We are a consumer brand and want a foldable camera quadcopter drone with its own remote, built for us under contract and sold to beginners.
Our buyers carry it in a jacket or day bag and fly it in gardens, halls and parks.

1. Volume: 200,000 sets a year, each one aircraft and one remote.
2. The aircraft, ready to fly with everything fitted, stays under the 250 g limit of class C0.
3. Folded, with its guards off but its rotors on, it goes into a box of 140 x 115 x 90 mm.
4. It hovers for at least 7 minutes with a fifth of the charge left. The battery comes out without tools, goes in only the right way round and charges from a USB port.
5. Each rotor can give at least 1.6 times its hovering load. Motors last 200 flights.
6. A 480p camera sends live video to a phone, and can be aimed in flight from level to straight down.
7. It senses obstacles ahead, behind and on both sides.
8. Guards keep the blades off a wall. They go on and come off without tools.
9. Any one landing foot takes five times the flying weight. In a harder knock an arm breaks before the body does, so that our repair desk can replace it.
10. The remote runs on AA cells behind a door that needs a tool. It reaches 100 m in the open.
11. The remote holds a phone 60 to 78 mm wide, up to 9 mm thick and 250 g. The holder stows inside it, with nothing loose.
12. For its look on the shelf, the remote has two antennas that fold down.
13. The maker is a contract toy and electronics firm with moulding, welding, painting and board assembly. Its suppliers cover stampings, castings, turned parts, extrusions, rubber, springs, die-cut goods, motors and cells.

# The design

## Ten minutes from a 17 g cell

I budget 117 g for the bare aircraft. Adding up the pieces gives about 127 g, or 138 g with guards and obstacle head, so I size for 138 g. That is 1.35 N, or 0.34 N a rotor. The centre of mass lies 4 mm forward, so each front rotor carries 0.36 N.

Hovering power falls as rotor diameter grows. A rotor of 121 mm needs ideally 1.2 W; one of 80 mm would need half as much again. The aircraft draws 4.4 A in hover, so a 750 mAh cell lasts 0.75 / 4.4 x 60 = 10 minutes. With 80 mm rotors that drops to about 7 minutes to flat, and under 6 with a fifth left. The large rotor wins, and folding has to make up for it.

## Arms that fold one over the other

The motors stand 176 mm apart in front, 178 mm behind and 138 mm fore and aft, which leaves 17 mm between the blade circles. Arms folded at one level would lay two rotors side by side on each flank. With folded blade pairs 26 mm wide that makes 2 x (18 + 2 x 26) = 140 mm, past the 115 mm allowed.

So the front seats lie at 47 mm above the ground and the rear ones at 23 mm. A rear rotor's highest point, a blade's leading edge near its root, then lies at about 36.5 mm and folds in under the body's shoulders at 38.6 mm. Further out, where the blades pass under the deep part of the front beams, they stay below 36 mm, and the beams come down to 36.1 mm. The rear arms fold forward first, through 115 degrees; the front arms then fold back over them, through 109. With the blades turned back along the arms, the package is about 121 x 101 x 80 mm.

## A hinge with three wires through it

Each arm has an 8 mm hollow journal in a socket of the frame, and a 6.8 mm bore below it on a 6.6 mm pin of the lower shell. In front the two bearings lie 7 mm apart. Full thrust puts 0.65 N x 74.5 mm / 7 mm = 7 N on each. The motor's leads rise through the journal, so that folding twists them instead of pulling them.

An acetal disc holds the journal up. A ridge on its spring finger drops into a groove at either end of the swing and keeps the arm on its stop. A separate latch would add pieces at every corner.

The worst load is a landing on one front leg: 5 x 1.35 = 6.8 N, 80.8 mm from the hinge. The arm's neck begins 5.5 mm out and is a channel 9.4 mm wide and 6.8 mm high with 0.9 mm walls. There 6.8 N x 75 mm on a section modulus of 19 mm3 gives about 27 MPa; ABS yields near 40. The neck should give at some 11 N at the motor and the frame's socket at some 18 N, so the arm is the fuse. Both are estimates still to be tested.

## Motors and blades

A geared brushed motor is light, but its brushes are unlikely to last 200 flights. I use bought 1503 brushless outrunners, driving the rotors directly. At 2.4 mN m an ampere, hover at 1.5 A takes 3.6 mN m against 4.5 rated. Full throttle takes the 6.5 mN m peak, so it is for short bursts.

The blades are moulded PA6 and swing on 2.2 mm shoulder screws that don't clamp them. They fold for the bag, give way when they strike something, and are flung straight by the spin. Two mirrored blades serve the two directions of rotation.

## Body, frame and battery

The frame sits between the two shells and carries all four sockets and the flight board. The arms and their leads can then be fitted to an open chassis, which sockets inside a closed shell would prevent.

The pack slides in at the tail, under the frame. A thumb latch holds it, and a rib 7.3 mm off centre refuses it the wrong way round. Its 25 C cell can give 19 A; the processor limits the motors to 12 A. A charging board is inside the pack, and the case has an opening for a micro-USB socket; the socket itself isn't in the model yet.

## Camera, obstacle head and guards

The camera pod hangs on two trunnions under the nose and holds its own 1.7 g servo. Even with its 7 g acting 10 mm off the axis it needs 0.7 mN m; the servo is rated at 5.

On the roof, four infrared lamps point outward and flash in turn round one receiver. This needs one receiver instead of four.

A full ring round each rotor, with three spokes, would need about 610 mm of rail. Two rails that join in an arch beyond the blade tips need about 195 mm, and I choose those. They are PP, so that their hooks can spring over lugs on the motor seat.

## A phone holder that telescopes

The holder has to open by about 80 mm and vanish into a remote 82 mm tall. One slide with that travel would be longer than the remote. So a 68 mm slide comes out by 56 mm, and a sprung jaw on it by 26 mm more. The phone's other edge rests on the remote's lower edge, beside the mouth. The gap runs from about 54 to 80 mm. Two springs of 0.135 N/mm clamp a 72 mm phone with 8 N.

Three AA cells lie between the slide's channels, behind a door with two screws. The antennas carry no wire; the real aerial is inside. Their feet are turned by 8 degrees, so that over 70.6 mm of spacing they fold in planes 9.8 mm apart and lie side by side.

## Moulding 200,000 sets

At this volume all the plastic housings, arms, blades and keys are injection moulded, mostly in ABS. This asks for even walls of 0.9 to 1.5 mm, 1 degree of draft on walls and 0.6 on ribs. Where mould steel shuts on steel, as in the guard's hook windows, the faces lean by 4 degrees. Camera windows are cut from PC film; the foam pads are die-cut. Motors, servo, cell, switches, stick units and screws are bought.

## Leads, assembly and repair

Motors and leads go into the arms first, and covers close them. The arms enter the frame from below and the discs go on from above. The frame drops into the lower shell, then the flight board, to which motor and battery leads are soldered from above. Servo, lamps, video and head have plugs. Four screws from below close the upper shell. Blades and guards come last.

To change an arm, the repair desk opens the shell, unsolders three leads, takes out two disc screws and the two frame screws, and lifts the frame until the arm clears its pin.

## Check against the brief

- **200,000 sets a year:** the housings are moulded for it; the number of moulds is not costed.
- **Mass under 250 g:** met, about 138 g by estimate, though some 10 g over my own budget.
- **Folded box:** met, 121 x 101 x 80 mm against 140 x 115 x 90 mm. With guards on, the arms fold only 45 degrees.
- **7 minutes with a fifth left:** met by calculation, 8 minutes.
- **Battery:** met for removal, by a thumb latch, and for the right way round: any other way the pack and its rib stand 16.6 + 0.9 = 17.5 mm high, against a mouth of 16.9 mm. Charging from USB isn't shown: the socket must still be added to the pack's board, and charging tried.
- **Thrust 1.6 times:** met by estimate, 0.65 / 0.36 = 1.8 at the front rotors.
- **Motor life, obstacle sensing, 100 m range:** to be tested.
- **Camera:** met for 480p and 90 degrees of tilt. A bought Wi-Fi module sends the video to the phone; that link is to be tested.
- **Guards:** they clip on by hand. Against a wall at the side they reach 67 to 69 mm from the rotor axis, past the blades' 61 mm. Against a wall straight ahead or behind they reach only 40 to 44 mm, so the blades touch first: missed there. That is the price of the short rails. Before release the guards must be redrawn to reach past the blades ahead and behind too, and tried against a wall. Hovering time, thrust and landing load must be worked out again with their mass. So must the hold of the hinge discs: a wall ahead or behind pushes an arm the way it folds, and a disc lets go at 0.07 N m. On a guard straight ahead of the rotor axis, 66 mm out from the hinge, that is only about 1 N. The model doesn't have this change yet: it still has the short rails.
- **Landing foot:** met by calculation, 27 MPa in a front arm's neck and under 1 MPa in a tail foot.
- **Arm before body:** to be tested; the estimates are 11 N against 18 N, for a knock up or down. Sideways against the open stop, 11 N at a front motor puts 11 x 74.5 / 5.6 = 146 N on a post of the lower shell. Whether the posts outlast the arms must be worked out before release, and the posts thickened if they don't.
- **AA cells behind a screwed door:** met.
- **Phone:** met, up to 79 mm wide and 10 mm thick. A 250 g phone puts about 2 MPa into the slide. Stowing with nothing loose is met too: the jaw ends 0.35 mm inside the remote's lower edge, and stops keep slide and jaw captive.
- **Folding antennas:** met.

design.py (build123d, millimetres) builds the pieces and their assembly, and ends with product, the parts list, where each made piece names the folder of its shop programs. Part 1 of 4:

FILE: design.py
"""Folding brushless camera quadcopter with its remote. The nose points to -y."""

import math
from functools import cache

from build123d import *


# ---------------------------------------------------------------- sizes
SLOPE, RIB_SLOPE, SHUT_SLOPE = (math.tan(math.radians(a)) for a in (1, 0.6, 4))  # draft of walls; of ribs, bosses and bores; of notches, where steel shuts on steel
WALL, ROOF_WALL = 1.1, 1.05  # lower shell and frame; upper shell
THIN, CASE_WALL = 0.9, 1.1  # arms; camera, head and light band
GAP, INSIDE_R = 0.1, 0.55  # at seams; in the inside corners of housings that take knocks
PILOT = {1.4: 1.1, 1.7: 1.35, 2.2: 1.75}  # thread-forming screws
CLEAR = {1.4: 1.6, 1.6: 1.8, 1.7: 1.9, 2.2: 2.5}
BOSS = {1.4: 3.1, 1.7: 3.6, 2.2: 4.6}

# Rotors: axis, top of the motor seat, the arm's length and heading, and how far it folds
FRONT = dict(x=88, y=-69, z=47, length=74.5, heading=-27, fold=109)
REAR = dict(x=89, y=69, z=23, length=76.5, heading=31, fold=-115)
# Arm sections: from the hinge, width ahead, width behind, top, bottom; on the rear arms also chamfer ahead, chamfer behind
FRONT["rows"] = [(0, 4.7, 4.7, 0, -6.8), (12, 4.7, 4.7, 0, -6.8), (14, 4.7, 4.9, 0, -6.8), (21, 4.7, 5.7, 1.4, -10.2), (24.5, 4.7, 6.1, 1.9, -10.2),
                 (30, 5.5, 7.2, 1.8, -10.2), (62, 5.5, 7.2, 1.2, -10.5), (69, 6.8, 7.2, 1, -10.5)]
CROWN_AT, CROWN_FALL, CROWN_LEAN = (18, 0, 2.1), 1.2, 3.5  # the front arm's flat top falls toward the motor and toward its front edge
RAMP_S, RAMP_SKEW, RAMP_ANGLE = 13.4, -36, 13  # slanted facet from its neck up to that top
FLANK_FACET = [(16.5, -5.4, 1.5), (11.5, -4.6, 1.5), (24.5, -5.6, -10.2)]  # three points of the slanted facet from its neck out to its front flank
STRIP, STRIP_DEPTH = [(15.5, 10, 0), (19, 2.8, 0), (40, 2.8, 0), (44, 10, 0)], 0.7  # sunk along the top's rear edge, from CROWN_AT
ARM_EDGE_R = 0.45
REAR["rows"] = [(0, 4.7, 4.7, -1.9, -10.2, 0.8, 0.8), (5, 4.7, 4.7, -1.9, -10.2, 0.8, 0.8), (12, 4.7, 4.7, -1.9, -8.4, 0.8, 0.8),
                (17, 4.6, 5, -1, -8.4, 0.8, 0.8), (23, 4.5, 5.6, 1.4, -8.4, 0.8, 0.8), (30, 4.5, 5.4, 1.5, -11.6, 0.8, 0.8),
                (37, 4.5, 5.4, 1.5, -11.6, 0.8, 0.8), (38.5, 4.5, 5.4, 1.4, -11.6, 2.2, 0.8), (62, 4.7, 5.2, 0.6, -10.5, 2.2, 0.8),
                (64.5, 5.2, 5.4, 0.8, -10.5, 0.8, 0.8), (71, 6.8, 6.8, 0.8, -10.5, 1.6, 1.6)]
FRONT["screws"], REAR["screws"] = (26, 57), (33, 59)  # cover screws along the arm
FRONT["cover"], REAR["cover"] = 9.5, 5.4  # the cover begins clear of the shell, and comes off by its two screws
COVER_PAD = (38, 50, 2.5, 0.5)  # shallow pad under each arm: from, to, half width, height
SEAT_R, SEAT_H, SEAT_FLOOR = 10.3, 10.5, 1.2
TOE = [(3, -8.6, 0.5), (13, -5.2, 2), (13, 5.2, 2), (3, 8.6, 0.5)]  # bulge at the arm's tip, from the rotor axis
TOE_TOP = -2.6
BARREL_R, JOURNAL_D, SOCKET_D, SOCKET_H, SOCKET_RIM = 4.8, 8, 8.2, 1.9, 1.2  # upper bearing of an arm
PIVOT_PIN_D, PIVOT_BORE, PIN_IN = 6.6, 6.8, 2  # lower bearing, in the arm's barrel
ROOT_GAP, END_FLOAT = 0.2, 0.08  # between the arm's root and the frame, and between the frame and the disc
JOURNAL_H = ROOT_GAP + SOCKET_H + END_FLOAT
DISC_D, DISC_T, DISC_SCREW = 9.8, 0.9, 2.55  # retaining disc
DETENT_R, DETENT_DEPTH, DETENT_FLANK, DETENT_LEAD = 6.2, 0.6, 35, 6  # ridge on the disc's finger; its grooves lie 6 degrees beyond the stops, of which the hinge's play takes 2 to 3
PILLAR_S, PILLAR_W = 5.6, 4.1  # the open front arm's stop, which also carries the frame
WIRE_SLOT = 2.0
LEG_AT, LEG_TOP, LEG_TIP = 6.3, (7.8, 6.4), (5.2, 4.4)
SPIGOT_TOP, SOCKET_FOOT = -3.7, -6.2  # the leg runs on into a socket under the motor seat
BADGE_AT, BADGE_D = (28, -5.5), 8.5  # round boss on the left rear arm

# 1503 outrunner, from the seat upward; three M1.6 holes on a 9 mm circle
BELL_D, BELL_Z0, BELL_Z1, BELL_TOP = 18, 1.0, 8.2, 1.6
BELL_WALL, BELL_CAP, MAGNET_T, TOOTH_W = 0.55, 0.7, 0.65, 1.1
STATOR_D, STATOR_Z0, STATOR_H, TEETH, POLES = 15, 2.8, 3, 9, 12
MOTOR_PCD, MOTOR_BASE_H, SHAFT_D, LEAD_AT = 9, 2.0, 1.5, (6.7, 2.95)
BEARING_D, BEARING_W, BEARING_ZS = 4, 1.2, (0.6, 4.8)  # 681X
PIVOT_R = 5.2
EYE_D, EYE_H, EYE_BORE, SHOULDER_D, SHOULDER_H, PIN_HEAD_D, PIN_HEAD_H = 6, 4.7, 2.4, 2.2, 3.9, 3.9, 0.9
EYE_SEAT = SHOULDER_H - 0.2  # floor of the recess for the screw's head
# Blade sections: from the pivot, leading edge, trailing edge, height of mid chord, pitch angle, thickness
BLADE = [(1.6, 1.9, -1.9, 3.3, 10, 1.5), (5, 3.6, -2.9, 3.1, 17, 1.3), (10, 7.2, -5, 2.7, 20, 1.1), (16, 8.5, -6.6, 2.4, 18, 1.0),
         (24, 8.2, -7.3, 2.3, 16, 0.95), (33, 7.1, -6.7, 2.3, 14, 0.9), (42, 5.7, -5, 2.3, 12, 0.85), (47, 4.9, -3.75, 2.3, 11, 0.82),
         (52, 4, -2.3, 2.3, 10, 0.8)]
BLADE_TIP = (55.4, 1.0, -1.2, 2.2, 10, 0.7)
BLADE_BEVEL = 0.12
BLADE_SWING = (-136, 124)  # of a B blade from straight out, until it meets its partner

# Guard, from the rotor axis along the arm
GUARD_PLAY, GUARD_WALL, GUARD_Z0, GUARD_Z1, GUARD_LIP_Z, GUARD_OPEN = 0.15, 1.35, -11.8, -7.6, -4.4, -7
RAIL_PLAN = [(-3, -12.4, 0), (58, -10.3, 60), (80, -7.9, 0), (80, 7.9, 0), (58, 10.3, 60), (-3, 12.4, 0)]
RAIL_SWEEP = [(-4, -10.6), (15, -10.6), (34, -10.2), (50, -8.7), (62, -5.6), (69, -0.4), (72.6, 6.6), (74.6, 13)]
LOOP = [(13, -14, 0), (8, 1.5, 8), (6.7, 12.2, 6.2)]  # the rails' ends join in an arch
RAIL_W, RAIL_H = 1.9, 2.4
FRONT["guard_off"], REAR["guard_off"] = 64, 70  # how far it is drawn down to take it away
CATCH_AT, CATCH_W, CATCH, CATCH_SLOPE, CATCH_Z = 115, 3, 0.55, 35, -9.4  # lugs that the guard's side hooks snap over, and the hooks' height
TOE_X, TOE_CATCH_W, TOE_CATCH_SLOPE = TOE[1][0], 4, 15  # lug for the third hook, which holds the guard's outer end up
GUARD_FLOOR = [(11.4, 3, 0), (10.6, 4.2, 0), (3, 7.6, 0), (-1.4, 7.6, 0), (-3.8, 5.2, 0), (-12, 5.2, 0)]  # edge of the floor; its heels bear under the seat

# Body
BELLY_Z, SEAM_Z, STEP_Z, CHIN_Z, CHIN_TOP, RIM_Z, TOP_Z = 7, 21.3, 29.2, 38.6, 39.8, 47.2, 58
FLANK, HULL_FRONT, STEP_FRONT, TAIL_Y, JOG_Y = 17.8, -36, -43.5, 45, 3
NOSE = [(0, -68.2, 80), (26.3, -62.7, 13), (29.2, -20, 2)]  # at the rim
TAIL = [(FLANK, TAIL_Y - 3, 2), (12, TAIL_Y, 2)]  # at the seam
TAIL_LEAN = 5
WAIST_RISE, WAIST_Y = 2.4, (-29, -17)  # behind the shoulders the rim rises over the folding front arms
# Roof: y, height of the crown, its half width, fall of the facets beside it
ROOF = [(-72, 47.6, 14, 0.08), (-64, 50.2, 14, 0.14), (-54, 52.7, 14, 0.23), (-42, 54.7, 14, 0.26), (-28, 56, 14, 0.26),
        (-12, 56.7, 13.9, 0.28), (8, 56.9, 12.8, 0.36), (28, 56.7, 11.8, 0.42), (48, 56, 11.2, 0.42)]
POD = [(14, 20.2, 0.5), (29.9, 22.6, 4), (29.9, 33.2, 4), (21, 41.4, 2), (14, 41.4, 0.5)]  # over the rear hinge
POD_CROWN = [(14, 23, 0.5), (27.6, 25, 3), (27.6, 31.8, 3), (19.6, 39.4, 1.5), (14, 39.4, 0.5)]
POD_EAVE, POD_TOP, EAR_Z = 29.5, 33.6, 12.4
PLATE_W, PLATE_Y0, PLATE_Y1 = 26.4, -41.5, -5.5
HOOK_X, HOOK_Y, HOOK_W, HOOK_Z, BARB, BARB_ANGLE = 12.2, -19, 5, 47.5, 0.5, 60  # the two hooks of the roof plate
NOSE_SCREW, TAIL_SCREW = (22, -49), (19.3, 37.8)
BAND_END_Y = -45
BUTTON_Y, BUTTON_D, COLLAR_Z = 12, 6.5, 53.6  # power button
DECK_Z, DECK_Y0, DECK_Y1, TUNNEL_X, DECK_T, RIB_H, GUSSET_Y = 26, -32, 40, 14.1, 1.2, 9, 17  # frame
DECK_WINDOWS = [(7.5, -5, 6), (5.5, 12, 32)]  # half width, from, to
TROUGH_FRONT = [(DECK_Y0 - 1.15, RIM_Z + 2), (DECK_Y0 - 0.7, 41), (-9, DECK_Z + WALL + 0.5), (-8.9, DECK_Z - 1)]  # y, z
FLOW_Y, FLOW_W = -29, 7  # downward camera

# Boards
FC_Z, FC_T, FC_W, FC_Y0, FC_Y1 = 40.2, 0.8, 27, -31.5, 38
FC_SCREWS = [(x, y) for y in (-5, 21) for x in (-11, 11)]
FC_MOTORS = {"front right": (7.2, -19), "front left": (-7.2, -19), "rear right": (7.2, 35), "rear left": (-7.2, 35)}  # three solder holes each
FC_SOCKETS = {"servo": (-9.3, -24.2), "lamp": (9.3, -24.2), "head": (0, -19), "video": (0, 35)}  # all wired as a hobby servo is: signal, plus, ground
FC_SUPPLY, FC_AERIAL, POLE_PITCH, PHASE_PITCH = [(-9.3, -29), (9.3, -29)], (0.4, 26.6), 1.25, 2
LAMP_LEAD, HEAD_LEAD, CELL_LEADS, THERMISTOR_LEADS = (12, 2.4), (0, 2.8), [(-3.4, 6), (3.4, 6)], [(-8.6, 6), (-7, 6)]  # on their boards
BARO_AT = (7.5, 3.5)
SOCKET, PLUG_TOP = (5.5, 3.2, 4.2), 5.4  # three poles
SMALL_BOARD_T = 0.8
LAMP_Y, LAMP_Z, LAMP_SIZE, LAMP_SCREW_X = -56.5, 43.4, (30, 8), 8
VIDEO_Y, VIDEO_SIZE, VIDEO_SOCKETS = 22, (17, 28, 3), [(-4, -10), (4, -10)]  # sockets for the two cameras' flat leads

# Battery
PACK_W, PACK_Y0, PACK_Y1, PACK_Z0, PACK_Z1, PACK_WALL = 27.6, -20, 50, 9.2, 25.8, 0.9
CELL_SIZE, CELL_Y, CELL_RIB_X, THERMISTOR = (23.6, 42, 8.5), 23.4, 8.5, (2.4, 4, 0.7)
PACK_BOARD, PACK_BOARD_Y, PACK_BOARD_Z, PACK_SEAM, USB_Y = (25.2, 19), -9.3, 14.4, 16.6, -11
CHARGE_LAMP, CHARGE_LAMP_HOLE = (-2.8, -3), 2  # on the pack's board, and the hole over it in the lid
PACK_POSTS = [(x, y) for y in (-17.2, -1.4) for x in (-11, 11)]
POWER_PLUG, PLUG_EARS, PLUG_Y, BLADE_X = (8, 5, 3.6), (10.4, 1.2), PACK_Y0 - 0.15, 2
LATCH_W, LATCH_T, LATCH_Y0, LATCH_Y1, LATCH_H, LATCH_LIFT, CATCH_Y, THUMB_H = 10, 1.8, 25.6, 47.6, 0.8, 4.8, 41, 2.2
PACK_KEY_X, PACK_KEY_W, PACK_KEY_H = 7.3, 1, 0.9  # off-centre rib: the mouth refuses the pack any other way round
PACK_GRIPS = (45.6, 46.8, 48)

# Camera
TILT_Y, TILT_Z = -57, 19.4
POD_FACE = [(7.6, -12.5, 1.5), (11.1, -8.6, 2), (12.7, 10, 1.5), (9.4, 14.6, 1.5)]
FACE_Z, BACK_Z, FACE_WALL = 10.8, -8, 1.5
SIDE_WINDOW = [(1.1, 4.2, 0.6), (8.4, 3.2, 0.6), (10.1, 9.8, 0.6), (8, 12.4, 0.6), (1.1, 11.8, 0.6)]
LOW_WINDOW = [(-7.4, -7.4, 0.6), (7.4, -7.4, 0.6), (7.8, 1, 0.6), (0, 2.4, 0.6), (-7.8, 1, 0.6)]
SIDE_LENS, LOW_LENS, LENS_D, WINDOW_T = (5.2, 7.9), (0, -2.2), 3, 0.5
TRUNNION_D, TRUNNION_BORE, TRUNNION_X = 6, 4, 14.5
CHEEK_X0, CHEEK_X1, CHEEK_R, CHEEK_BOSSES = 13.1, 18.2, 10.4, [(6.8, 19.3), (4.6, 20.4)]
CHEEK_SCREW_Y, YOKE_SCREW_X, YOKE_Y0, YOKE_Y1, LEAD_HOLE_X = -6.8, 5, 14.4, 20.4, -10.2  # from the tilt axis
LEAD_HOLE = (5.2, 3.4, 0.6)  # passes the servo's plug beside the camera's flat lead
YOKE_BEAD = [(13, 5.3), (19.2, 3.8), (19.2, 4.7), (13, 6.2)]  # on each flank: y and z from the tilt axis
SERVO_X0, SERVO_X1, SERVO_Y0, SERVO_Y1, SERVO_T = -6, 9.5, -3.3, 10.2, 6.2  # 1.7 g servo
HORN_X0, HORN_X1, HORN_W, HORN_L = 15, 16.2, 2.6, 6
MODULE_W, MODULE_Z0, MODULE_Z1 = 7, 4.4, 7.4  # camera module
POD_PEGS = [(-4.6, -7.6), (4.6, -7.6)]

# Obstacle head
HEAD_Y, HEAD_L, HEAD_W, HEAD_FULL_W = -24.3, 27.6, 19.8, 24.6
NECK_D, NECK_Z, HEAD_Z0, HEAD_SEAM, HEAD_STEP, HEAD_Z1 = 18.4, 55.5, 62.5, 69.7, 70.9, 76.6
HEAD_BILGE, HEAD_EDGE = 3.4, 0.45  # radius of the two long lower edges, and of the others
SIDE_BOSS, SIDE_BOSS_H = [(9, -6, 0), (13.4, -3.8, 0.3), (13.4, 3.8, 0.3), (9, 6, 0)], {1: 4.7, -1: 3.9}  # round each side lens; its height over and under the seam
END_PANEL_W, END_PANEL_DEPTH = 18, 0.2  # sunk in the front and the back; it runs out at the lower edge
GRILLE, GRILLE_DEPTH = [(4.8, -11.4, 0), (8.4, 0, 0), (4.8, 11.4, 0)], 0.3
GRILLE_RIBS, GRILLE_RIB_W = [(2.05 + 1.25 * k, length) for k, length in enumerate((21.8, 21.8, 19.6, 11.8, 4))], 0.65
EMITTERS, EMITTER_L = [(7.9, 0), (7.4, 90), (7.9, 180), (7.4, 270)], 7  # distance of the flange, heading
RECEIVER_Y, RECEIVER_Z, LEG_PITCH, LEG_BEND = 0.6, 71.3, 2.54, 1.2
HEAD_BOARD_Z, HEAD_BOARD = 64.6, (16.6, 24)
HEAD_SCREWS, NECK_SCREW_X = [(-6, -9.6), (6, 9.6)], 6.3

# Remote: X to the right, Y up from the lower edge, Z out of the face
REMOTE_AT, REMOTE_YAW, REMOTE_ROCK = (-13.2, 210.9), 25, 3.5
REMOTE_WALL, REMOTE_SEAM, REMOTE_BACK, REMOTE_TOP, FACE_IN, FIELD_DEPTH = 1.5, -13.5, -31.5, 82, -1.9, 0.45
REMOTE_HALF = [(0, 0, 60), (52, 52 * math.tan(math.radians(REMOTE_ROCK)), 150), (82.6, 7.6, 9), (86, 42, 200), (83, 76, 5), (61, REMOTE_TOP, 20)]
FIELD = [(35.3, 31, 0), (54.4, 15.8, 0), (90, 17.6, 0), (90, 73, 0), (54.5, 75.3, 0), (42.3, 63.3, 0)]
REMOTE_TAPER = 2.2  # the top falls toward the back
BACK_WALL = 1.3  # the back shell and the door
PANEL = (46.6, 31.7, 62.7)
STICK_X, STICK_Y, STICK_Z, STICK_SWING = 64.7, 41.5, -3.5, 25
MOUND_R, MOUND_H, STICK_HOLE, DOME_R, PAD_D, PAD_Z0, PAD_Z1 = 19.5, 6, 23, 13.6, 19.5, 19.9, 22.4
KEYS = [(side * x, y) for side in (1, -1) for x, y in ((58.4, 68), (42.7, 57.5), (37, 38.2), (37.4, 20.8))]
KEY_D = 10.4
KEY_TRAVEL, KEY_PLAY = 0.25, 0.4  # the switches' stroke, and the room over each flange that takes up the tolerances
LIGHTS, LIGHT_D = [(9.2 + 6.6 * k, 70.8) for k in range(4)], 2.4
SLIDER_Y, SLIDER_SLOT, SLIDER_KNOB, SLIDER_TRAVEL = 18.8, (12.6, 6), (7, 5.6), 5
SHOULDER_AT, SHOULDER_TILT, SHOULDER_SIZE = (73, 78.8), -15, (13, 8)
ANTENNA_X, ANTENNA_PIVOT, ANTENNA_L, FOOT_D, LUG_W, FOOT_SCREW_Y = 35.3, 6, 64, 17.5, 6.6, 76.2
ANTENNA_SKEW = -8  # both feet stand askew on their tongues, so that the antennas fold in planes 9.8 apart and lie side by side
ANTENNA_RECESS = (5.3, 0.2)  # in each cheek, from the pivot to the edge: width, depth
REMOTE_SCREWS = [(side * x, y) for side in (1, -1) for x, y in ((ANTENNA_X, FOOT_SCREW_Y), (62, 10.6))]
RB_Z, RB_T = -11, 1.2  # remote board
RB_HALF = [(77, 14, 2), (80.5, 20, 2), (80.5, 70.5, 1), (66, 74.4, 1), (41, 74.4, 1), (39, 72.9, 1)]
RB_SCREWS = [(side * x, y) for side in (1, -1) for x, y in ((49, 19), (46.5, 69.5))]
RB_SOCKET, RB_AERIAL, BUZZER_AT, TACT_H = (-12, 69.6), (0, 66), (52, 31), 5
STICK_LEGS, STICK_LEG_HOLE = [(x, y) for x in (-6.3, 6.3) for y in (-5, 5)], 1.5  # the steel frame's four legs
SLIDE_PINS, SLIDE_PIN_HOLE = [(x, 0) for x in (2.5, 0, -2.5, -5, 5)], 0.9  # three terminals, and the frame's two legs
WELL_L, WELL_W, WELL_Y, WELL_Z, CELL_PITCH, DOOR_SCREW_X = 57.6, 45.4, 42, -15, 14.9, 33.2  # for three AA cells
AA_D, AA_L, WASHER = 14.3, 50.3, (5, 2.2, 0.5)

# Phone holder, stowed in the remote's lower edge: a slide and a sprung jaw clamp a phone 60 to 80 wide and up to 10 thick
SLIDE_OUT, JAW_OUT = 56, 26
TRACK_X, TRACK_W, TRACK_Y0, TRACK_Y1, TRACK_Z0, TRACK_Z1, BAR_Y = 43.2, 8, 10, 78, -21.7, -15.2, 14
JAW_X, JAW_FRONT, JAW_SEAT, JAW_LIP, JAW_WALL, JAW_TAB = 47.4, -3.7, 5, 7.8, 1.4, 8.6
GUIDE_Z, GUIDE_L, GUIDE_HEAD_Y, GUIDE_HEAD_D = -19, 60, 64.6, 5
JAW_SPRING, JAW_SPRING_Y = dict(wire=0.35, outer=3.4, active_coils=40, free_length=60), 16
SLIDE_PAD, SLIDE_PAD_AT = (5, 5, 3), (37.1, 18.6, -18.4)


# ---------------------------------------------------------------- outlines and drafted bodies
def both(half):
    """A whole outline from its right half."""
    return half + [(-x, y, r) for x, y, r in reversed(half) if x]


def mirrored(corners):
    return [(-x, y, r) for x, y, r in reversed(corners)]


def shifted(corners, dx=0, dy=0):
    return [(x + dx, y + dy, r) for x, y, r in corners]


def rect(x0, x1, y0, y1, r=0):
    (x0, x1), (y0, y1) = sorted((x0, x1)), sorted((y0, y1))
    return [(x0, y0, r), (x1, y0, r), (x1, y1, r), (x0, y1, r)]


def around(x, y, w, h, r=0):
    return rect(x - w / 2, x + w / 2, y - h / 2, y + h / 2, r)


def bends(corners):
    """Each corner of a closed outline with the ways into and out of it, and the angle through which it turns."""
    points = [Vector(x, y) for x, y, _ in corners]
    for before, p, after, corner in zip(points[-1:] + points[:-1], points, points[1:] + points[:1], corners):
        u, v = (p - before).normalized(), (after - p).normalized()
        yield p, u, v, math.atan2(u.cross(v).Z, u.dot(v)), corner[2]


def inside(corners, by):
    """The anticlockwise outline (x, y, corner radius) moved inward."""
    out = []
    for p, u, v, turn, r in bends(corners):
        q = p + Vector(0, 0, 1).cross(u + v).normalized() * (by / math.cos(turn / 2))
        out.append((q.X, q.Y, r and max(r - by * math.copysign(1, turn), 0.15)))
    return out


def ring(corners, z=0):
    """The outline as a wire of lines and arcs at height z."""
    arcs, up = [], Vector(0, 0, z)
    for p, u, v, turn, r in bends(corners):
        reach = r * abs(math.tan(turn / 2))
        crest = p + (v - u).normalized() * (r / math.cos(turn / 2) - r) if r else p
        arcs.append((p - u * reach + up, crest + up, p + v * reach + up, r))
    edges = []
    for (start, crest, end, r), following in zip(arcs, arcs[1:] + arcs[:1]):
        edges += [Edge.make_three_point_arc(start, crest, end)] if r else []
        edges.append(Edge.make_line(end, following[0]))
    return Wire(edges)


def stack(corners, *levels):
    """A body through the outline at levels (z, inset)."""
    return Solid.make_loft([ring(inside(corners, by), z) for z, by in sorted(levels)], ruled=True)


def drafted(corners, z0, z1, by=0, slope=SLOPE):
    """The outline at z0, narrowing toward z1."""
    return stack(corners, (z0, by), (z1, by + abs(z1 - z0) * slope))


def tray(corners, z0, z1, by, r):
    """The outline at z0, narrowing toward z1, where its edge is rounded."""
    body = drafted(corners, z0, z1, by)
    return body.fillet(r, body.edges().group_by(Axis.Z)[-1 if z1 > z0 else 0])


def prism(corners, z0, z1, plane=Plane.XY):
    return Solid.extrude(plane * Face(ring(corners, z0)), plane.z_dir * (z1 - z0))


def side_view(points, half=60):
    """A profile (y, z) drawn across x."""
    return prism([(y, z, 0) for y, z in points], -half, half, Plane.YZ)


def end_view(points, y0, y1):
    """A profile (x, z) drawn along y."""
    return prism([(x, z, 0) for x, z in points], -y1, -y0, Plane.XZ)


def peg(x, y, z0, z1, d, slope=SLOPE):
    """A round boss or pin of diameter d at z0, narrowing toward z1."""
    base = Plane((x, y, z0), z_dir=(0, 0, z1 - z0), x_dir=(1, 0, 0))
    return Solid.make_cone(d / 2, d / 2 - abs(z1 - z0) * slope, abs(z1 - z0), base) if slope else Solid.make_cylinder(d / 2, abs(z1 - z0), base)


def bore(x, y, z0, z1, d):
    return peg(x, y, z0, z1, d, 0)


def rod(start, way, length, d):
    return Solid.make_cylinder(d / 2, length, Plane(start, z_dir=way))


def turned(profile):
    """A profile (r, z) revolved about z."""
    return Solid.revolve(Plane.XZ * Face(ring([(*p, 0)[:3] for p in profile])), 360, Axis.Z)


def pilot(x, y, z0, z1, size):
    """The hole for a thread-forming screw that enters at z0, with its lead-in; it grips, so it has no draft."""
    r, way = PILOT[size] / 2, math.copysign(1, z1 - z0)
    return turned([(0, z0 - way * 0.01), (r + 0.2, z0 - way * 0.01), (r, z0 + way * 0.25), (r, z1), (0, z1)]).moved(Pos(x, y))


def countersink(x, y, z, size):
    """The hole for a countersunk screw that enters from below at z."""
    head, r = 0.9 * size, CLEAR[size] / 2
    return turned([(0, z - 0.1), (head + 0.1, z - 0.1), (r, z + head - r), (r, z + 2), (0, z + 2)]).moved(Pos(x, y))


def pair(x, y):
    return [(x, y), (-x, y)]


def cut(*tools):
    add(list(tools), mode=Mode.SUBTRACT)


def hinge(arm, side=1):
    heading = math.radians(arm["heading"])
    return side * (arm["x"] - arm["length"] * math.cos(heading)), arm["y"] - arm["length"] * math.sin(heading)


def arm_place(arm, side=1, folded=False, z=None):
    """Origin on the hinge axis, at the height of the motor seat; x along the arm."""
    heading = arm["heading"] + arm["fold"] * folded
    return Pos(*hinge(arm, side), arm["z"] if z is None else z) * Rot(0, 0, heading if side > 0 else 180 - heading)


# ---------------------------------------------------------------- body
@cache
def under_roof(drop=0.0):
    """All that lies under the roof's skin, lowered by drop."""
    sections = []
    for y, z, crease, fall in ROOF:
        z, eave = z - drop, z - drop - (36 - crease) * fall
        sections.append(Plane.XZ * ring([(-36, 0, 0), (36, 0, 0), (36, eave, 0), (crease, z, 6), (-crease, z, 6), (-36, eave, 0)], -y))
    return Solid.make_loft(sections)


def roof_plan(z):
    """The upper shell's outline at height z."""
    rise, lean = (z - SEAM_Z) * SLOPE, TAIL_LEAN * (z - SEAM_Z) / (TOP_Z - SEAM_Z)
    rim = (RIM_Z - SEAM_Z) * SLOPE
    half = NOSE + [(FLANK - rim, -1, 3)] + [(x - rim, y - rim - lean + rise, r) for x, y, r in TAIL]
    return inside(both(half), rise - rim)


def roof_body(by=0.0):
    low = SEAM_Z - 2
    return Solid.make_loft([ring(inside(roof_plan(z), by), z) for z in (low, TOP_Z)], ruled=True) & under_roof(by * 1.04)


def hinge_pods(by=0.0):
    levels = [(POD, SEAM_Z - 2, by - 2 * SLOPE), (POD, POD_EAVE - 0.25 * by, by + 0.15), (POD_CROWN, POD_TOP - by, by * 0.55)]
    return [Solid.make_loft([ring(inside(plan if side > 0 else mirrored(plan), inset), z) for plan, z, inset in levels], ruled=True) for side in (1, -1)]


def under_rim(lift=0.0):
    """What lies under the upper shell's stepped rim."""
    waist = RIM_Z + WAIST_RISE + lift
    return side_view([(-120, -40), (120, -40), (120, SEAM_Z + lift), (JOG_Y + lift, SEAM_Z + lift), (JOG_Y - 2.2 + lift, waist), (WAIST_Y[1], waist),
                      (WAIST_Y[0], RIM_Z + lift), (-120, RIM_Z + lift)], 100)


def battery_mouth(z):
    """The notch in a shell's tail, from the seam to height z."""
    start = SEAM_Z + math.copysign(1, SEAM_Z - z)
    wide = TUNNEL_X + (SEAM_Z + 1 - PACK_Z0) * SHUT_SLOPE
    return end_view([(-wide, start), (wide, start), (TUNNEL_X, z), (-TUNNEL_X, z)], 38, 70)


PLATE = rect(-PLATE_W / 2, PLATE_W / 2, PLATE_Y0, PLATE_Y1, 3)
PRY_NOTCH = around(0, PLATE_Y1 - 0.5, 5, 2.2, 0.6)  # behind the head


def plate_recess(more, depth):
    """The roof plate's recess with its notch, grown by a margin."""
    return [drafted(inside(plan, -0.3 - more), TOP_Z + 1, 50, -SLOPE) - under_roof(depth) for plan in (PLATE, PRY_NOTCH)]


def make_upper_shell():
    with BuildPart() as room:
        add(roof_body(ROOF_WALL))
        cut(*plate_recess(WALL, WALL + 0.1 + ROOF_WALL))
        add(hinge_pods(ROOF_WALL))
        cut(*(peg(x, y, 54.5, CHIN_TOP + CASE_WALL, BOSS[1.7] + 0.45) for x, y in pair(*NOSE_SCREW)))
        cut(*(peg(x, y, POD_TOP, SEAM_Z + DECK_T, BOSS[1.7] + 0.4) for x, y in pair(*TAIL_SCREW)))
        cut(peg(0, BUTTON_Y, TOP_Z, COLLAR_Z, BUTTON_D + 2.4))
        cut(*(drafted(rect(side * (HOOK_X + 0.03), side * (HOOK_X + 1.25), HOOK_Y - HOOK_W / 2 - 1, HOOK_Y + HOOK_W / 2 + 1), 55, HOOK_Z, slope=RIB_SLOPE) for side in (1, -1)))  # ledges for the hooks
    with BuildPart() as shell:
        add(roof_body())
        fillet([e for e in shell.edges() if e.center().Y < NOSE[-1][1] + 1 and e.bounding_box().min.Z > RIM_Z and on_skirt(e)], 0.7)
        add(hinge_pods())
        cut(room.part)
        spared = [*(bore(x, y, 0, TOP_Z, 4.6) for x, y in pair(*NOSE_SCREW)), prism(around(0, HOOK_Y, 2 * TUNNEL_X, 2 * HOOK_W), RIM_Z, TOP_Z)]  # bosses and ledges
        cut(under_rim() - spared, prism(around(0, 0, 90, 160), 0, SEAM_Z))
        cut(*plate_recess(0, WALL + 0.05), prism(rect(-HOOK_X - 0.05, HOOK_X + 0.05, PLATE_Y0 + 2.5, PLATE_Y1 - 2.5, 2.5), 50, TOP_Z))
        r = BUTTON_D / 2 + 0.15
        cut(turned([(0, 50), (r + 0.35, 50), (r + 0.35, COLLAR_Z), (r, COLLAR_Z + 0.35), (r, TOP_Z), (0, TOP_Z)]).moved(Pos(0, BUTTON_Y)))
        cut(battery_mouth(DECK_Z))
        cut(*(pilot(x, y, CHIN_TOP + CASE_WALL, CHIN_TOP + 6.5, 1.7) for x, y in pair(*NOSE_SCREW)))
        cut(*(pilot(x, y, SEAM_Z + DECK_T, SEAM_Z + 6.5, 1.7) for x, y in pair(*TAIL_SCREW)))
    return shell.part


def on_skirt(edge):
    """True for an edge between the roof and the shell's side."""
    middle = edge @ 0.5
    return ring(roof_plan(middle.Z), middle.Z).distance_to(middle) < 0.05


HULL = both([(17, HULL_FRONT, 2.5), (FLANK, JOG_Y - 6, 0), *TAIL])
STEP = rect(-14.3, 14.3, STEP_FRONT, HULL_FRONT + 4, 2.5)
CHIN = both([*NOSE[:2], (28.3, -33, 4), (24, -28.4, 3), (15, -27, 0)])
EAR = [(14, 25, 0.5), (27.8, 25, 4.4), (27.8, 32, 4.4), (21.4, 41.2, 2.6), (14, 41.2, 0.5)]  # under the rear hinge


def hull_body(by=0.0):
    """The tub, the step over the camera and the cups under the rear hinges."""
    top, knee, ear = CHIN_TOP + 2, BELLY_Z + 3, EAR[:3] + [(25.5, 35.3, 1.4), (14, 35.3, 0.5)] if by else EAR
    tub = stack(HULL, (BELLY_Z + by, 3 + by * 0.45), (knee + by * 0.42, by + (SEAM_Z - knee) * SLOPE), (top, by - (top - SEAM_Z) * SLOPE))
    cups = [stack(plan, (BELLY_Z + 1 + by * 1.1, by * 0.55 + 1.6), (BELLY_Z + 2.6 + by * 0.55, by * 1.1 + 0.05), (EAR_Z + by, by)) for plan in (ear, mirrored(ear))]
    return [tub, drafted(STEP, top, STEP_Z + by, by), *cups]


def over_rim(drop=0.0):
    """What lies over the lower shell's stepped rim."""
    y, z = JOG_Y - GAP - drop, CHIN_TOP - drop
    return side_view([(-120, 100), (-120, z), (y - 2 * (CHIN_TOP - SEAM_Z) / (RIM_Z - SEAM_Z), z), (y, SEAM_Z - drop), (120, SEAM_Z - drop), (120, 100)], 100)


def hinge_gaps(more=0.0):
    """The openings in the flanks in which the rear arms turn."""
    return [drafted(rect(side * 15, side * 60, 24.4 - more, 34.6 + more), SEAM_Z + 1, EAR_Z - more, slope=2 * SLOPE) for side in (1, -1)]


def arm_stop(arm, side, folded, s0, s1, z0, z1, thickness=1.3):
    """A post that the side of the arm's neck meets at one end of its swing."""
    way = side * math.copysign(1, arm["fold"]) * (1 if folded else -1)
    heel = arm["z"] + arm["rows"][0][4]
    face = neck_width(arm) + 0.02 - (heel - z0) * SLOPE
    return drafted(rect(s0, s1, way * face, way * (face + thickness)), z0, z1).moved(arm_place(arm, side, folded, 0))


def neck_width(arm):
    return arm["rows"][0][1] - (arm["rows"][0][4] + 7) * SLOPE


def pivot_pin(arm, side, foot):
    """The lower bearing of an arm, which enters its barrel."""
    r, top = PIVOT_PIN_D / 2, arm["z"] + arm["rows"][0][4] + PIN_IN
    return turned([(r - 1.1, foot), (r + (top - PIN_IN - foot) * RIB_SLOPE, foot), (r - 0.02, top - 0.3), (r - 0.3, top), (r - 1.05, top)]).moved(Pos(*hinge(arm, side)))


def key_way():
    """The notch in the tail's lip for the battery's rib."""
    return prism(rect(PACK_KEY_X - PACK_KEY_W / 2 - 0.35, PACK_KEY_X + PACK_KEY_W / 2 + 0.35, CATCH_Y - 3, PACK_Y1), PACK_Z0 - PACK_KEY_H - 0.15, PACK_Z0)


def plug_saddle(floor):
    """Its face stops the battery; the plug drops in from above, and its ears take push and pull in two grooves."""
    (w, length, h), (span, ear) = POWER_PLUG, PLUG_EARS
    top, face, middle = PLUG_Z + h, PACK_Y0 + (PACK_SEAM - floor) * SLOPE - 0.02, PLUG_Y - length / 2
    with BuildPart() as saddle:
        add(drafted(rect(-span / 2 - 1.5, span / 2 + 1.5, PLUG_Y - length - 0.1, face), floor - 0.2, top))
        cut(*(drafted(around(0, middle, *size), PLUG_Z, top + 1, slope=-RIB_SLOPE) for size in ((w + 0.1, length + 3), (span + 0.1, ear + 0.06))))
        cut(drafted(rect(-w / 2, w / 2, PLUG_Y - length + 1.3, PLUG_Y - 1.1), PLUG_Z + 1, floor))
    return saddle.part


FRAME_SCREW = tuple((arm_place(FRONT) * Pos(PILLAR_S, -neck_width(FRONT) - PILLAR_W / 2)).position)[:2]


def make_lower_shell():
    floor, (core, _, *cups) = BELLY_Z + WALL, hull_body(WALL / 2)
    with BuildPart() as shell:
        add(hull_body())
        add(drafted(CHIN, CHIN_TOP + 1, CHIN_Z, 0.1))
        cut(*hull_body(WALL))
        cut(over_rim(), *hinge_gaps())
        for side, cup in zip((1, -1), cups):
            x, y = hinge(REAR, side)
            add([pivot_pin(FRONT, side, CHIN_TOP - 0.2), pivot_pin(REAR, side, BELLY_Z + 1.8)])
            add((peg(x, y, BELLY_Z + 1.6, EAR_Z, PIVOT_PIN_D + 1.8, RIB_SLOPE) - bore(x, y, 0, SEAM_Z, PIVOT_PIN_D - 1)) & cup)  # ties the rear pin to its cup
            add(drafted(rect(x - side * 3.6, x - side * 7.2, y - 0.5, y + 0.5), BELLY_Z + 1.5, EAR_Z, slope=RIB_SLOPE) & cup)
            x, y = side * TAIL_SCREW[0], TAIL_SCREW[1]
            add([peg(x, y, EAR_Z - 1, SEAM_Z, 6.1, RIB_SLOPE), peg(x, y, EAR_Z - 1, 0, 6.1, RIB_SLOPE)])  # screw column and tail foot
            cut(peg(x, y, -1, SEAM_Z - 1.4, 3.95, RIB_SLOPE), bore(x, y, 0, SEAM_Z + 1, CLEAR[1.7]))
            add(arm_stop(FRONT, side, False, PILLAR_S - PILLAR_W / 2, PILLAR_S + PILLAR_W / 2, CHIN_TOP - 0.2, RIM_Z, PILLAR_W))
            cut(pilot(side * FRAME_SCREW[0], FRAME_SCREW[1], RIM_Z, CHIN_TOP + 1, 1.7))
            add([arm_stop(FRONT, side, True, 3, 6.5, CHIN_TOP - 0.2, 46), arm_stop(REAR, side, False, 1, 4.2, BELLY_Z + 2.8, SEAM_Z, 2.6)])
            face = -side * (REAR["rows"][0][1] - (SEAM_Z - REAR["z"] + 7) * SLOPE + 0.03)
            add(drafted(rect(9.5, 12.5, face, face - side * 2.4), SEAM_Z, 14).moved(arm_place(REAR, side, True, 0)))
            add([drafted(rect(side * (TUNNEL_X - 0.1), side * FLANK, y, y + 1.4), BELLY_Z, SEAM_Z, slope=RIB_SLOPE) & core for y in (6, 17)])  # battery guides
            add(drafted(around(side * 9, 12, 1, 62), floor - 0.2, PACK_Z0 - GAP) & core)  # battery rails
            add(peg(side * YOKE_SCREW_X, YOKE_MID_Y, STEP_Z + 0.5, STEP_Z + 5.5, BOSS[1.7] + 0.2))
            cut(pilot(side * YOKE_SCREW_X, YOKE_MID_Y, STEP_Z, STEP_Z + 6, 1.7))
            add(peg(side * LAMP_SCREW_X, LAMP_Y, CHIN_TOP - 0.2, LAMP_Z, BOSS[1.4] + 0.15))
            cut(pilot(side * LAMP_SCREW_X, LAMP_Y, LAMP_Z, CHIN_TOP - 0.3, 1.4), countersink(side * NOSE_SCREW[0], NOSE_SCREW[1], CHIN_Z, 1.7))
        add(plug_saddle(floor))
        # Pocket of the downward camera
        add(drafted(around(0, FLOW_Y, FLOW_W + 2.8, FLOW_W + 2.8, 1), floor - 0.2, floor + 2) & core)
        cut(prism(around(0, FLOW_Y, FLOW_W + 0.2, FLOW_W + 0.2), floor, floor + 3), bore(0, FLOW_Y, 0, floor + 1, 4.4))
        cut(prism(around(LEAD_HOLE_X, YOKE_MID_Y, *LEAD_HOLE), STEP_Z - 1, STEP_Z + 2))
        cut(*(prism(around(0, y, 12, 1.6, 0.7), 0, floor + 0.5) for y in range(-8, 13, 4)))  # vents
        add(prism(rect(-LATCH_W / 2 - 1, LATCH_W / 2 + 1, CATCH_Y, CATCH_Y + 1.8), floor - 0.2, PACK_Z0) & core)  # ledge for the battery's latch
        cut(battery_mouth(PACK_Z0 - GAP), key_way())
    return shell.part


PLUG_Z = PACK_BOARD_Z + SMALL_BOARD_T
YOKE_MID_Y = TILT_Y + (YOKE_Y0 + YOKE_Y1) / 2
FRAME_JOG = -1  # where the frame's trough turns into the roof of the battery tunnel


def trough(by=0.0):
    """The frame's section between the front hinges; by is the depth under its outer skin."""
    x, top = TUNNEL_X + WALL - by, RIM_Z + DECK_T + by
    lean = (top - DECK_Z - by) * RIB_SLOPE
    return [(-x, DECK_Z + by), (x, DECK_Z + by), (x + lean, top), (-x - lean, top)]


def tunnel(by=0.0, flare=0.1):
    """Its section over the battery."""
    x, low = TUNNEL_X + WALL - by, SEAM_Z - by
    return [(-x - flare, low), (x + flare, low), (x, DECK_Z + WALL - by), (-x, DECK_Z + WALL - by)]


def detent_ridge(reach):
    """The ridge under a hinge disc's finger; a longer one cuts its groove."""
    low, tip = -END_FLOAT - DETENT_DEPTH, 0.15
    root = tip - low / math.tan(math.radians(DETENT_FLANK))
    return prism([(-tip, low, 0), (tip, low, 0), (root, 0, 0), (-root, 0, 0)], -DETENT_R - reach, -DETENT_R + reach, Plane.YZ)


def make_frame():
    """Carries the four hinge sockets and the boards. A socket bears 18 N at its motor; the arm's neck, a spare part, gives first, at 11 N."""
    (fx, fy), (rx, ry), rim = hinge(FRONT), hinge(REAR), SOCKET_D / 2 + SOCKET_RIM
    with BuildPart() as frame:
        add(end_view(trough(), -40, 10) - end_view(trough(WALL), -40, 10))
        add(side_view([*TROUGH_FRONT, (FRAME_JOG + 0.1, DECK_Z - 1), (FRAME_JOG - 2.3, RIM_Z + 2)]), mode=Mode.INTERSECT)
        add(prism(rect(-TUNNEL_X, TUNNEL_X, FRAME_JOG - 1, FRAME_JOG + 3), DECK_Z, DECK_Z + WALL))
        add(end_view(tunnel(), FRAME_JOG + 2, DECK_Y1) - end_view(tunnel(WALL), FRAME_JOG, DECK_Y1 + 1))
        inner = TUNNEL_X + 0.6
        x, y = FRAME_SCREW
        bridge = [(inner, DECK_Y0 - 4, 1), (inner, -21, 0), (18, -21, 0), (fx + rim + 0.2, fy + 4, 3), (fx + rim - 0.1, fy - 1.5, 3), (x + 2.3, y - 2.3, 1.8), (x - 3, y - 2.3, 1.5), (17, fy - 7.2, 2)]
        add(prism(both(bridge), RIM_Z, RIM_Z + DECK_T))
        ear = [(inner, ry - 7.7, 0), (rx + rim, ry - 5.6, 3.2), (rx + rim, ry + 3, 3), (20.1, 40, 1.2), (inner, 40, 0)]
        edge_rib = [(inner, ry - 7.6, 0), (rx + 1.6, ry - 6, 0), (rx + 1.6, ry - 5, 0), (inner, ry - 6.6, 0)]
        add([prism(plan, SEAM_Z, SEAM_Z + DECK_T) for plan in (ear, mirrored(ear))])
        add([drafted(plan, SEAM_Z + 0.5, DECK_Z, slope=RIB_SLOPE) for plan in (edge_rib, mirrored(edge_rib))])
        add([peg(x, y, DECK_Z + 0.5, FC_Z, BOSS[1.4] + 0.3, RIB_SLOPE) for x, y in FC_SCREWS])
        post_x, post_y = FC_SCREWS[1]
        ramp = side_view([(post_y - 1, DECK_Z), (GUSSET_Y, DECK_Z), (GUSSET_Y, DECK_Z + 2), (FRAME_JOG, DECK_Z + RIB_H), (post_y - 1, DECK_Z + RIB_H)])
        for side in (1, -1):  # lips behind the shell's raised rim, gussets that tie the trough to the tunnel, and webs to the posts
            add(drafted(rect(side * (TUNNEL_X + 0.3), side * (TUNNEL_X + WALL + 0.2), WAIST_Y[0] + 4, FRAME_JOG - 2.4), RIM_Z + DECK_T, RIM_Z + WAIST_RISE + 0.2))
            add(drafted(rect(side * (TUNNEL_X - 0.9), side * (TUNNEL_X + 0.4), post_y - 0.5, GUSSET_Y), DECK_Z + 0.5, DECK_Z + RIB_H, slope=RIB_SLOPE) & ramp)
            add(drafted(rect(side * post_x, side * TUNNEL_X, post_y - 0.5, post_y + 0.5), DECK_Z + 0.5, DECK_Z + RIB_H, slope=RIB_SLOPE))
        cut(*(pilot(x, y, FC_Z, FC_Z - 6, 1.4) for x, y in FC_SCREWS))
        for arm, plan, screw, free in ((FRONT, bridge, FRAME_SCREW, 3.6), (REAR, ear, TAIL_SCREW, 4.3)):
            under, r = arm["z"] + arm["rows"][0][3] + ROOT_GAP, SOCKET_D / 2
            top = under + SOCKET_H
            for side in (1, -1):
                x, y = hinge(arm, side)
                deck = both(plan) if arm is FRONT else plan if side > 0 else mirrored(plan)
                add((prism(deck, under + DECK_T, top) & bore(x, y, under, top, 2 * DETENT_R + 2.4)) - bore(side * screw[0], screw[1], under, top, free))  # collar
                cut(turned([(0, under - 1), (r + 0.15, under - 1), (r + 0.15, under), (r, under + 0.15), (r, top + 1), (0, top + 1)]).moved(Pos(x, y)))
                lead = side * math.copysign(DETENT_LEAD, arm["fold"])
                cut(*(detent_ridge(0.85).moved(arm_place(arm, side, folded, top + END_FLOAT) * Rot(0, 0, lead if folded else -lead)) for folded in (False, True)))
        cut(*(bore(x, y, SEAM_Z - 1, RIM_Z + 2, CLEAR[1.7]) for x, y in pair(*TAIL_SCREW) + pair(*FRAME_SCREW)))
        cut(*(prism(rect(-w, w, y0, y1, 2.5), DECK_Z - 1, DECK_Z + 2) for w, y0, y1 in DECK_WINDOWS))
    return frame.part

def make_light_band():
    plan, z1 = both([*NOSE, (0, 0, 0)]), RIM_Z - 0.05
    with BuildPart() as band:
        add(drafted(plan, CHIN_TOP, z1, 0.2))
        cut(stack(plan, (CHIN_TOP - 1, 1.45), (z1 + 1, 1.3)))
        add(side_view([(-80, CHIN_TOP - 1), (BAND_END_Y + 0.02, CHIN_TOP - 1), (BAND_END_Y - 0.15, z1 + 1), (-80, z1 + 1)]), mode=Mode.INTERSECT)
        for side in (1, -1):  # eyes under the shell's screw bosses
            add(prism(rect(side * (NOSE_SCREW[0] - 2.3), side * 26.2, NOSE_SCREW[1] - 2.3, NOSE_SCREW[1] + 2.3, 0.5), CHIN_TOP, CHIN_TOP + CASE_WALL))
        with Locations(*[(x, y, CHIN_TOP + CASE_WALL) for x, y in pair(*NOSE_SCREW)]):
            Hole(CLEAR[1.7] / 2, CASE_WALL)
    return band.part


BARB_RISE = BARB / math.tan(math.radians(BARB_ANGLE))
BARB_Z = HOOK_Z - 0.75 * BARB_RISE


def make_roof_plate():
    """Two hooks go in on 30 degree ramps with some 3 N; their 60 degree faces hold it and the head up to a pull of some 13 N."""
    x, crest = HOOK_X, BARB_Z
    hook = [(x - 1.2, TOP_Z), (x - 1.05, crest - 1.2), (x - 0.05, crest - 1.2), (x + BARB, crest - 0.2), (x + BARB, crest), (x, crest + BARB_RISE), (x, TOP_Z)]
    with BuildPart() as plate:
        add(prism(PLATE, 50, TOP_Z) & under_roof())
        cut(under_roof(WALL))
        add(bore(0, HEAD_Y, NECK_Z - WALL, TOP_Z, NECK_D + 2.6) & under_roof(0.5))
        for side in (1, -1):
            add(end_view([(side * u, z) for u, z in hook], -40, 0) & drafted(around(0, HOOK_Y, 40, HOOK_W), TOP_Z, 45, slope=RIB_SLOPE) & under_roof(0.5))
        cut(bore(0, HEAD_Y, NECK_Z, TOP_Z, NECK_D + 0.2), prism(around(0, HEAD_Y, 4.4, 7, 1), 50, TOP_Z))
        cut(*(bore(x, y, 50, TOP_Z, CLEAR[1.4]) for x, y in pair(NECK_SCREW_X, HEAD_Y)))
    return plate.part


SWITCH_H = 2.1


def make_power_button():
    """Its flange lies under the collar in the roof, and its stem on the switch."""
    r, foot, flange = BUTTON_D / 2, FC_Z + FC_T + SWITCH_H, COLLAR_Z - KEY_PLAY
    with BuildPart() as button:
        with BuildSketch(Plane.XZ):
            add(Face(ring([(0, foot, 0), (1.05, foot, 0), (1.2, 56, 0), (r - 1.05, 56, 0), (r - 0.98, flange - 1, 0), (r + 1, flange - 1, 0), (r + 0.98, flange, 0), (r, flange, 0),
                           (r - 0.06, 56.8, 0), (r - 0.36, 57.1, 0), (0, 57.1, 0)])))
        revolve(axis=Axis.Z)
    return button.part


# ---------------------------------------------------------------- arms
ARM_LOW = -16  # the arms' bodies reach below their lower edge, which is cut last


def chamfered_beam(arm, by):
    """A rear arm's beam, through its sections."""
    low, sections = ARM_LOW, []
    for s, ahead, behind, top, _, c0, c1 in arm["rows"]:
        side = lambda width, z: width - (z + 7) * SLOPE
        corners = [(-side(ahead, low), low), (side(behind, low), low), (side(behind, top - c1), top - c1), (side(behind, top) - c1, top),
                   (c0 - side(ahead, top), top), (-side(ahead, top - c0), top - c0)]
        sections.append(Plane.YZ * ring(inside([(*c, 0) for c in corners], by), s))
    return Solid.make_loft(sections, ruled=True)


def corners_only(points):
    """An outline without the points that lie on its straights."""
    return [(p.X, p.Y, 0) for p, _, _, turn, _ in bends([(x, y, 0) for x, y in points]) if abs(turn) > 0.02]


def faceted_beam(arm, by):
    """A front arm's beam: a level neck, two slanted facets, and a flat top with a sunk strip."""
    rows, inset, angle = arm["rows"], by + (ARM_LOW + 7) * SLOPE, math.radians(RAMP_ANGLE)
    neck, flank = rows[0][1], 0 if by else rows[5][1]  # the skin is drawn at the flank's width, and the neck is cut from it
    plan = corners_only([(s, -max(ahead, flank)) for s, ahead, *_ in rows] + [(s, behind) for s, _, behind, *_ in reversed(rows)])
    plan = [(x + by * ((x == rows[-1][0]) - (x == 0)), y, r) for x, y, r in plan]
    crown, foot = Pos(CROWN_AT) * Rot(CROWN_LEAN, CROWN_FALL, 0), by * math.tan(angle / 2)
    with BuildPart() as beam:
        extrude(Face(ring(inside(plan, inset), ARM_LOW)), 5 - ARM_LOW, dir=(0, 0, 1), taper=math.degrees(math.atan(SLOPE)))
        split(bisect_by=Plane(crown).offset(-by), keep=Keep.BOTTOM)
        if by in (0, THIN):  # the wall's two faces
            fillet([e for e in beam.faces().sort_by(Axis.Z)[-1].edges() if abs((e % 0.5).X) > 0.5], ARM_EDGE_R)
        cut(end_view([(-40, -by), (foot, -by), (foot + 4 / math.tan(angle), 4 - by), (-40, 4 - by)], -40, 40).moved(Pos(RAMP_S, 0) * Rot(0, 0, RAMP_SKEW)))
        cut(stack(STRIP, *((z, -z - by * math.sqrt(2)) for z in (-STRIP_DEPTH - by, 1))).moved(crown))
        if not by:
            top, start, knee = (Vector(p) for p in FLANK_FACET)
            cut(drafted(rect(-2, 40, -neck, -12), ARM_LOW, 5, -inset, -SLOPE).split(Plane(top, z_dir=(start - top).cross(knee - top)), Keep.TOP))
    return beam.part


def arm_body(arm, by=0.0):
    """The beam, the barrel at its root, the motor seat and the toe; by is the depth under the skin."""
    low, length = ARM_LOW, arm["length"]
    root = arm["rows"][0][3]
    barrel = peg(0, 0, low + by, root - 2.1 * by, 2 * (BARREL_R - by - (low + by + 7) * SLOPE))
    floor = -SEAT_FLOOR * by / THIN
    seat = peg(length, 0, low + by, floor, 2 * (SEAT_R - by - (low + by + SEAT_H) * SLOPE))
    toe = stack(shifted(TOE, length), (low + by, by + (low + by + SEAT_H) * SLOPE), (TOE_TOP - 0.7 - 0.4 * by, by + 0.13), (TOE_TOP - by, 0.8 + 0.6 * by))
    beam = (faceted_beam if arm is FRONT else chamfered_beam)(arm, by) - bore(length, 0, floor, 5, BELL_D + 1 + 2 * by)
    if by:
        beam -= prism(rect(-1, BARREL_R - 0.5, -6, 6), root - 2.1 * by, 5)
    return [beam, barrel, seat, toe]


def underside(arm, lift=0.0):
    """The arm's lower edge from root to tip."""
    rows = [(s, bottom + lift) for s, _, _, _, bottom, *_ in arm["rows"]]
    turns = [b for a, b, c in zip(rows, rows[1:], rows[2:]) if abs((b[1] - a[1]) * (c[0] - b[0]) - (c[1] - b[1]) * (b[0] - a[0])) > 1e-6]
    return [(-60, rows[0][1]), *turns, (160, rows[-1][1])]


def under_arm(arm, lift=0.0):
    return end_view([(-60, -90), (160, -90), *reversed(underside(arm, lift))], -60, 60)


def height_at(line, s):
    return next(z0 + (z1 - z0) * (s - s0) / (s1 - s0) for (s0, z0), (s1, z1) in zip(line, line[1:]) if s0 <= s < s1)


def bottom_at(arm, s):
    return height_at(underside(arm), s)


COVER_T, CUP_H = 1.0, 2.4
MOTOR_HOLES = [(MOTOR_PCD / 2 * math.cos(math.radians(a)), MOTOR_PCD / 2 * math.sin(math.radians(a))) for a in (0, 120, 240)]


def leg_plan(arm):
    return around(arm["length"] + LEG_AT, 0, *LEG_TOP, 2.4)


def leg_socket(arm):
    """It takes the leg's landing load on a ledge, and its bending in a ring that is open toward the motor screw."""
    plan, length = leg_plan(arm), arm["length"]
    with BuildPart() as socket:
        add([drafted(plan, -0.8, SOCKET_FOOT, -1.4, RIB_SLOPE), drafted(rect(length + 10.5, length + 13, -2.6, 2.6), -0.8, SOCKET_FOOT, slope=RIB_SLOPE)])
        add(Part() + arm_body(arm, THIN / 2), mode=Mode.INTERSECT)
        cut(drafted(plan, SOCKET_FOOT - 1, SPIGOT_TOP + 0.05, -0.24, RIB_SLOPE), drafted(plan, SOCKET_FOOT, 0, 0.8, RIB_SLOPE))
        cut(drafted(rect(length - 1, length + LEG_AT, -2.15, 2.15), SOCKET_FOOT - 1, 0, slope=RIB_SLOPE))
    return socket.part


def seat_holes(arm, z0, z1, more=0.0):
    """For the motor's screws, the end of its shaft and its leads."""
    length = arm["length"]
    return [*(peg(length + x, y, z0, z1, CLEAR[1.6] + 0.08 + 2 * more) for x, y in MOTOR_HOLES), peg(length, 0, z0, z1, 2.6 + 2 * more),
            drafted(around(length - LEAD_AT[0], LEAD_AT[1], 2.4, 3, 0.8), z0, z1, -0.04 - more)]


def seat_lugs():
    """The three lugs on which the guard hangs, about the rotor axis."""
    def lug(face, width, slope):
        low, fall = -SEAT_H - 1, math.tan(math.radians(slope))
        tip = CATCH_Z - 0.01 - (CATCH - GUARD_PLAY) * fall
        return end_view([(face - 0.6, low), (face + CATCH, low), (face + CATCH, tip), (face - 0.6, tip + (CATCH + 0.6) * fall)], -width / 2, width / 2)

    toe, side = lug(TOE_X, TOE_CATCH_W, TOE_CATCH_SLOPE), lug(SEAT_R, CATCH_W, CATCH_SLOPE)
    return [toe, *(side.moved(Rot(0, 0, a)) for a in (CATCH_AT, -CATCH_AT))]


def arm_beam(arm, leg):
    """A right arm: a channel that is open below, with both bearings of its hinge at the root."""
    length, (root, heel) = arm["length"], arm["rows"][0][3:5]
    with BuildPart() as beam:
        add(arm_body(arm))
        add([lug.moved(Pos(length, 0)) for lug in seat_lugs()])
        cut(*arm_body(arm, THIN))
        add(peg(0, 0, root - 0.85, heel - 1, 2 * BARREL_R - 0.6, RIB_SLOPE))  # closes the barrel round the pivot pin
        s = arm["cover"] + 0.6
        add([drafted(rect(s, s + 1.1, side * 2.6, side * 4.3), root - 0.6, heel, slope=RIB_SLOPE) - under_arm(arm, COVER_T) for side in (1, -1)])  # ledges behind the cover's end
        cut(under_arm(arm))
        r, ceiling = PIVOT_BORE / 2, root - 2.1 * THIN
        cut(turned([(0, heel - 1), (r + 0.25, heel - 1), (r + 0.25, heel), (r, heel + 0.25), (r - (ceiling - heel) * RIB_SLOPE, ceiling), (0, ceiling)]))
        cut(drafted(rect(0, BARREL_R + 1, -1.25, 1.25), heel - 0.5, ceiling, slope=RIB_SLOPE))  # the leads are laid in through this gap
        r, top, collar = JOURNAL_D / 2, root + JOURNAL_H, root + ROOT_GAP - 0.02
        add([bore(0, 0, root - 0.5, collar, JOURNAL_D + 1.1), prism(rect(2, r + SOCKET_RIM + 0.2, -3, 3, 1.5), root - 0.5, collar)])  # thrust face, widest where the lift presses it
        add(turned([(0, root), (r, root), (r, top - 0.25), (r - 0.25, top), (0, top)]))
        if leg:
            add(leg_socket(arm))
        cut(drafted(rect(-1.4, 2.8, -WIRE_SLOT / 2, WIRE_SLOT / 2, 0.9), top + 1, root - 3, -0.04, RIB_SLOPE), *(pilot(0, t, top, root - 3, 1.4) for t in (DISC_SCREW, -DISC_SCREW)))
        for s in arm["screws"]:
            foot = bottom_at(arm, s) + CUP_H
            add(peg(s, 0, height_at([(row[0], row[3]) for row in arm["rows"]], s) - 0.5, foot, BOSS[1.4] + 0.25))
            cut(pilot(s, 0, foot, foot + 5.5, 1.4))
        cut(*seat_holes(arm, 1, -2))
    return beam.part


def leg_body(arm, by=0.0, sole=0.0):
    """A front leg, and what lies a depth under its skin and above its sole."""
    top, tip = inside(leg_plan(arm), by), inside(around(arm["length"] + LEG_AT, 0, *LEG_TIP, 1.8), by)
    z = sole - arm["z"]
    return Solid.make_loft([ring(inside(tip, 0.5), z), ring(tip, z + 0.6), ring(top, 0.5 + 1.5 * by - SEAT_H)], ruled=True)


def arm_cover(arm, leg):
    with BuildPart() as cover:
        add(arm_body(arm, THIN + 0.15))
        add(under_arm(arm, COVER_T), mode=Mode.INTERSECT)
        cut(under_arm(arm), prism(rect(-10, arm["cover"], -10, 10), -20, 5))
        s0, s1, half, height = COVER_PAD
        z = max(bottom_at(arm, s0), bottom_at(arm, s1)) + 0.3
        add(drafted(rect(s0, s1, -half, half, 1.5), z, z - 2, -0.3, slope=0.6) - under_arm(arm, -height))
        for s in arm["screws"]:
            z = bottom_at(arm, s)
            add(peg(s, 0, z + 0.5, z + CUP_H, 5))
            cut(peg(s, 0, z - 1, z + CUP_H - 1, 3.08), peg(s, 0, z, z + CUP_H + 1, CLEAR[1.4] + 0.08))
        if leg:
            add([leg_body(arm), drafted(leg_plan(arm), 0.6 - SEAT_H, SPIGOT_TOP, -0.18, RIB_SLOPE)])
            cut(leg_body(arm, 0.95, 4), drafted(leg_plan(arm), SPIGOT_TOP + 1, 1.2 - SEAT_H, 0.86, RIB_SLOPE))
    return cover.part


def other_hand(part):
    with BuildPart() as left:
        add(part)
        mirror(about=Plane.XZ, mode=Mode.REPLACE)
    return left.part


@cache
def make_front_right_arm():
    return arm_beam(FRONT, leg=True)


def make_front_left_arm():
    return other_hand(make_front_right_arm())


@cache
def make_rear_right_arm():
    return arm_beam(REAR, leg=False)


def make_rear_left_arm():
    s, z = BADGE_AT
    with BuildPart() as arm:
        add(other_hand(make_rear_right_arm()))
        with BuildSketch(Plane((s, 4.2, z), z_dir=(0, 1, 0))):
            Circle(BADGE_D / 2)
            Circle(0.9, mode=Mode.SUBTRACT)
        extrude(amount=0.45)
    return arm.part


@cache
def make_front_right_cover():
    return arm_cover(FRONT, leg=True)


def make_front_left_cover():
    return other_hand(make_front_right_cover())


@cache
def make_rear_right_cover():
    return arm_cover(REAR, leg=False)


def make_rear_left_cover():
    return other_hand(make_rear_right_cover())
